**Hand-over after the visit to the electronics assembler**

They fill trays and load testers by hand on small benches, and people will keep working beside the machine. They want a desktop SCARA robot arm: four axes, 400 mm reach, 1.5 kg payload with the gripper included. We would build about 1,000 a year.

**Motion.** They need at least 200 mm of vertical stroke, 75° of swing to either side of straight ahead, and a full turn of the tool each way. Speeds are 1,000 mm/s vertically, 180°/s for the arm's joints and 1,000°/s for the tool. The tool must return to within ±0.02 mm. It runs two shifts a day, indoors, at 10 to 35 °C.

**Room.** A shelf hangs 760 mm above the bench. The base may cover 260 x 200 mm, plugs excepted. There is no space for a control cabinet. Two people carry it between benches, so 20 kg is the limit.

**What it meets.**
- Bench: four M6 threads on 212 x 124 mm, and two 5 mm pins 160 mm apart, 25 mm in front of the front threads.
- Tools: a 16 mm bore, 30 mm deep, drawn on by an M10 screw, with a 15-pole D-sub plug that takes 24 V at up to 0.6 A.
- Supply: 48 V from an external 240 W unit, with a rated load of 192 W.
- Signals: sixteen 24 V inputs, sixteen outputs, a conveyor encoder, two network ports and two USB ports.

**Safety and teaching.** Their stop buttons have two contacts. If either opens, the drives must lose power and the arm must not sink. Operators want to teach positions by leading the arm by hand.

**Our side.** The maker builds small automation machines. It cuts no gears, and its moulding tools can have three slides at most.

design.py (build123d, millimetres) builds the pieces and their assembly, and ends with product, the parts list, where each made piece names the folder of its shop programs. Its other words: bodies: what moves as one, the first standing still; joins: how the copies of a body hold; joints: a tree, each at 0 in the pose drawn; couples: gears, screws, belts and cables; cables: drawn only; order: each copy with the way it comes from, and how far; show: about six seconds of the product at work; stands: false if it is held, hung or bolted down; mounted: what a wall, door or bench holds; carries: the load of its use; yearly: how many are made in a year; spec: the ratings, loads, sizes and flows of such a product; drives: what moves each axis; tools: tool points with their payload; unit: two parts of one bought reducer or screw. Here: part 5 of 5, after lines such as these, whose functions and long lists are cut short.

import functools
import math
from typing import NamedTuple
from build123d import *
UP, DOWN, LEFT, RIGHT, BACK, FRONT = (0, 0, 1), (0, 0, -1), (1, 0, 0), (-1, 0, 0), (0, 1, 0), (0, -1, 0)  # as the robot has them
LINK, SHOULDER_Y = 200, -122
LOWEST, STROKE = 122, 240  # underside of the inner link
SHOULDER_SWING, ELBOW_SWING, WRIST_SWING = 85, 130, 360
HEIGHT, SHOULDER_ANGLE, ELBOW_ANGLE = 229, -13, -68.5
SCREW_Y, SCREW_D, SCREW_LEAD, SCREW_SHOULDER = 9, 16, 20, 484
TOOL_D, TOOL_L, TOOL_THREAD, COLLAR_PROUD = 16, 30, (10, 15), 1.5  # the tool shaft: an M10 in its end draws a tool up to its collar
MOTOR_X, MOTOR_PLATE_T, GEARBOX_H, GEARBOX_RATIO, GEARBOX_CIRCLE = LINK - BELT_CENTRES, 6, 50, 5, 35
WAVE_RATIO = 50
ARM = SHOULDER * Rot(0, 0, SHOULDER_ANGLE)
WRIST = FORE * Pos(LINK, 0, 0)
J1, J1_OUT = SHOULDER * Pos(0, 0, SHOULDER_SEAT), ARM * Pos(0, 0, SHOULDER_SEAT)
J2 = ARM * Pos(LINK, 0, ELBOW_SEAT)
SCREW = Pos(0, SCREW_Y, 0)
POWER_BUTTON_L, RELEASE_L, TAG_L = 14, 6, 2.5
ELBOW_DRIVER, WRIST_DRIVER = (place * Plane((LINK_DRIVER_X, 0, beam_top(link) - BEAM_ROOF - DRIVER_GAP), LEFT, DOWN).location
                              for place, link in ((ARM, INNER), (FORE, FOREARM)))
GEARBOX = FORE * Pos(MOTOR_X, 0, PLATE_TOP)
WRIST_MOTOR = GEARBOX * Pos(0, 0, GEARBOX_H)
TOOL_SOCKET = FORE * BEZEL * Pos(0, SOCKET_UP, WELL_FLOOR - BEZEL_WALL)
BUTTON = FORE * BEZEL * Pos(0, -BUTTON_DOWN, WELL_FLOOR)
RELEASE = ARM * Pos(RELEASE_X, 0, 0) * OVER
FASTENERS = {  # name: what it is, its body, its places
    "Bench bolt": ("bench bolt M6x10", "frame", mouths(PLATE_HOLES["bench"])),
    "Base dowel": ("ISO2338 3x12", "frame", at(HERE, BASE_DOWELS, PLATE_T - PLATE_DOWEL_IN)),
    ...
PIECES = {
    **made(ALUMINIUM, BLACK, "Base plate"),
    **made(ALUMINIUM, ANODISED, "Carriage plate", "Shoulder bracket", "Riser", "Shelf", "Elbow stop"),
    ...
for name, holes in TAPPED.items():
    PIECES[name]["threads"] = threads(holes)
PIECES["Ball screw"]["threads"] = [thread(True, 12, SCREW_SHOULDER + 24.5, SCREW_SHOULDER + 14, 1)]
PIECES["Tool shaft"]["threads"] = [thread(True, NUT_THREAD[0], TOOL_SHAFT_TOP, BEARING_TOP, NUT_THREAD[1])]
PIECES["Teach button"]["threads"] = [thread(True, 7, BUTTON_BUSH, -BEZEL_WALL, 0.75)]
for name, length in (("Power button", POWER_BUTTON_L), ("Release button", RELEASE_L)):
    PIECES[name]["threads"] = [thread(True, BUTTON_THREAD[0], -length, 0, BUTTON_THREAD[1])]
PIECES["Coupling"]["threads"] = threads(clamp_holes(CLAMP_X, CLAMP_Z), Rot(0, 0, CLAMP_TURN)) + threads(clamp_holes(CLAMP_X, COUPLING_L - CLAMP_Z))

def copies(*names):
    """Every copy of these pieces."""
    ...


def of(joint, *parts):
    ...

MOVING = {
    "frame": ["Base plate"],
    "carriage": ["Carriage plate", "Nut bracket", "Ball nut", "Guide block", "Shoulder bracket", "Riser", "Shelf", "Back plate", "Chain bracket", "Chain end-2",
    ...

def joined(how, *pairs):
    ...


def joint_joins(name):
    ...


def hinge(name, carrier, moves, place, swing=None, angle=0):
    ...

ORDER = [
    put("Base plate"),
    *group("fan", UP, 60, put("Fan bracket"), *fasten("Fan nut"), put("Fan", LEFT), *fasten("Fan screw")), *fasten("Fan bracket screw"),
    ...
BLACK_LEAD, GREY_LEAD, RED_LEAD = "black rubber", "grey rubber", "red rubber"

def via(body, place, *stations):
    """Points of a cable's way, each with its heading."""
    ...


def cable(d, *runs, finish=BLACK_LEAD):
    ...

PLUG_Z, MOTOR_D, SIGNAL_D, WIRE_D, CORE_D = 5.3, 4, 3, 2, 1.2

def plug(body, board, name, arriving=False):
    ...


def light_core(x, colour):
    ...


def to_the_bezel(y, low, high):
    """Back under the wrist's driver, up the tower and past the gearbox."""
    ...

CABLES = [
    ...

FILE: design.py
    # Status light, release button, tool socket and teach button
    cable(WIRE_D, plug("inner link", ELBOW_DRIVER, "aux"), via("inner link", ARM, ((27, -12, 10), DOWN), ((36, -8, 5), LEFT), ((66, -3, 5), LEFT)),
          via("inner link", RELEASE, ((-3, 0, -RELEASE_L - TAG_L / 2), LEFT)), finish=GREY_LEAD),
    light_core(-1.25, RED_LEAD), light_core(0, GREY_LEAD), light_core(1.25, BLACK_LEAD),
    cable(SIGNAL_D, to_the_bezel(0, 11, 86), via("forearm", TOOL_SOCKET, ((0, 0, -5), UP)), finish=GREY_LEAD),
    cable(WIRE_D, to_the_bezel(6, 12, 68), via("forearm", BUTTON, ((0, 0, -19), UP)), finish=GREY_LEAD)]
LIFT_RANGE = [LOWEST - HEIGHT, LOWEST + STROKE - HEIGHT]

product = {
    "name": "Desktop SCARA robot arm",
    "yearly": 1000,
    "pieces": PIECES,
    "bodies": {body: copies(*names, *(name for name, (_, where, _) in FASTENERS.items() if where == body)) for body, names in MOVING.items()},
    "joins": [
        *joint_joins("Shoulder"), *joint_joins("Elbow"),
        *joined("glue", ("Left side strip", "Left shell"), ("Right side strip", "Right shell"), ("Light guide", "Cap"), ("Socket bezel", "Wrist cover"),
                ("Stop pad", "Elbow stop")),
        *joined("press", ("Spine dowel", "Spine"), ("Cheek dowel", "Shoulder bracket"), ("Back plate standoff", "Back plate"),
                ("Top plate dowel", "Spine"), ("Base dowel", "Base housing"), ("Lower board spacer", "Rear panel"), ("Button cap", "Teach button"),
                ("Cover insert", "Shoulder cover"),
                ("Foot bearing inner", "Ball screw"), ("Wrist bearing inner", "Tool shaft"), ("Cap insert", "Cap"),
                ("Fan nut", "Fan bracket"), ("Chain nut", "Chain bracket"), ("Elbow stay nut", "Elbow cover stay"), ("Wrist stay nut", "Wrist cover stay")),
        *joined("snap", ("Elbow top", "Elbow cover"), ("Wrist top", "Wrist cover"), ("Cable bush", "Base housing"), ("Blanking plug", "Forearm lid")),
        *joined("tie", ("Cable tie-1", "Chain end-1"), ("Cable tie-2", "Chain end-2")),
        *joined("clamp", ("Coupling", "Ball screw"), ("Coupling", "Lift rotor"), ("Gearbox input", "Wrist rotor"))],
    "joints": [
        {"name": "lift", "type": "slide", "on": "frame", "moves": "carriage", "at": [0, SHOULDER_Y, HEIGHT], "axis": UP, "range": LIFT_RANGE},
        # Each range is the axis's own. With the shoulder near an end, the controller keeps the elbow from folding into the column
        hinge("shoulder", "carriage", "inner link", J1, SHOULDER_SWING, SHOULDER_ANGLE),
        hinge("elbow", "inner link", "forearm", J2, ELBOW_SWING, ELBOW_ANGLE),
        hinge("wrist", "forearm", "tool", WRIST, WRIST_SWING),
        hinge("lift screw", "frame", "lift screw", SCREW * Pos(0, 0, SCREW_SHOULDER)),
        hinge("shoulder rotor", "carriage", "shoulder rotor", J1),
        hinge("elbow rotor", "inner link", "elbow rotor", J2),
        hinge("wrist pulley", "forearm", "wrist pulley", GEARBOX),
        hinge("wrist rotor", "forearm", "wrist rotor", WRIST_MOTOR)],
    "couples": [
        {"follows": "lift screw", "drive": "lift", "ratio": -360 / SCREW_LEAD, "between": copies("Ball screw", "Ball nut"), "unit": True},
        *({"follows": f"{name.lower()} rotor", "drive": name.lower(), "ratio": WAVE_RATIO + 1,
           "between": copies(*of(name, "wave generator", "circular spline")), "unit": True}
          for name in ("Shoulder", "Elbow")),
        {"follows": "wrist pulley", "drive": "wrist", "between": copies("Motor pulley", "Tool pulley"), "belt": "Belt-1"},
        {"follows": "wrist rotor", "drive": "wrist pulley", "ratio": GEARBOX_RATIO, "between": copies("Gearbox input", "Gearbox output"), "unit": True}],
    "drives": [  # the shoulder's and the elbow's ratings are those of their reducers, which bear less than motor and ratio give
        {"joint": "lift", "by": copies("Lift stator", "Lift rotor"), "rated": 180, "peak": 460, "speed": 1000, "brake": True},
        {"joint": "shoulder", "by": copies("Shoulder stator", "Shoulder rotor"), "rated": 16, "peak": 34, "speed": 180},
        {"joint": "elbow", "by": copies("Elbow stator", "Elbow rotor"), "rated": 5.4, "peak": 18, "speed": 180},
        {"joint": "wrist", "by": copies("Wrist stator", "Wrist rotor"), "rated": 1.4, "peak": 4, "speed": 1000}],
    "tools": [{"on": "Tool shaft-1", "at": list((WRIST * Pos(0, 0, -TOOL_L)).position), "payload_kg": 1.5}],
    "carries": [{"on": ["Tool shaft-1"], "newtons": 15}],
    "cables": CABLES,
    "order": ORDER,
    "show": [
        {"light": True, "seconds": 0.3},
        {"move": {"shoulder": -25, "elbow": 20, "wrist": 90}, "seconds": 0.8},
        {"move": {"lift": -85}, "seconds": 0.6},
        {"move": {"lift": 110}, "seconds": 0.8},
        {"move": {"shoulder": 65, "elbow": 125, "wrist": -180}, "seconds": 1.4},
        {"move": {"lift": -85}, "seconds": 0.8},
        {"move": {"lift": 0}, "seconds": 0.5},
        {"move": {"shoulder": 0, "elbow": 0, "wrist": 0}, "seconds": 1.2}],
    "stands": False,
    "mounted": copies("Base plate", "Bench bolt"),
    "spec": {"grams": 15700, "size": [None, None, 687], "volts": 48, "watts": 192, "mates": [["Tool shaft-1", "M10"]]}}
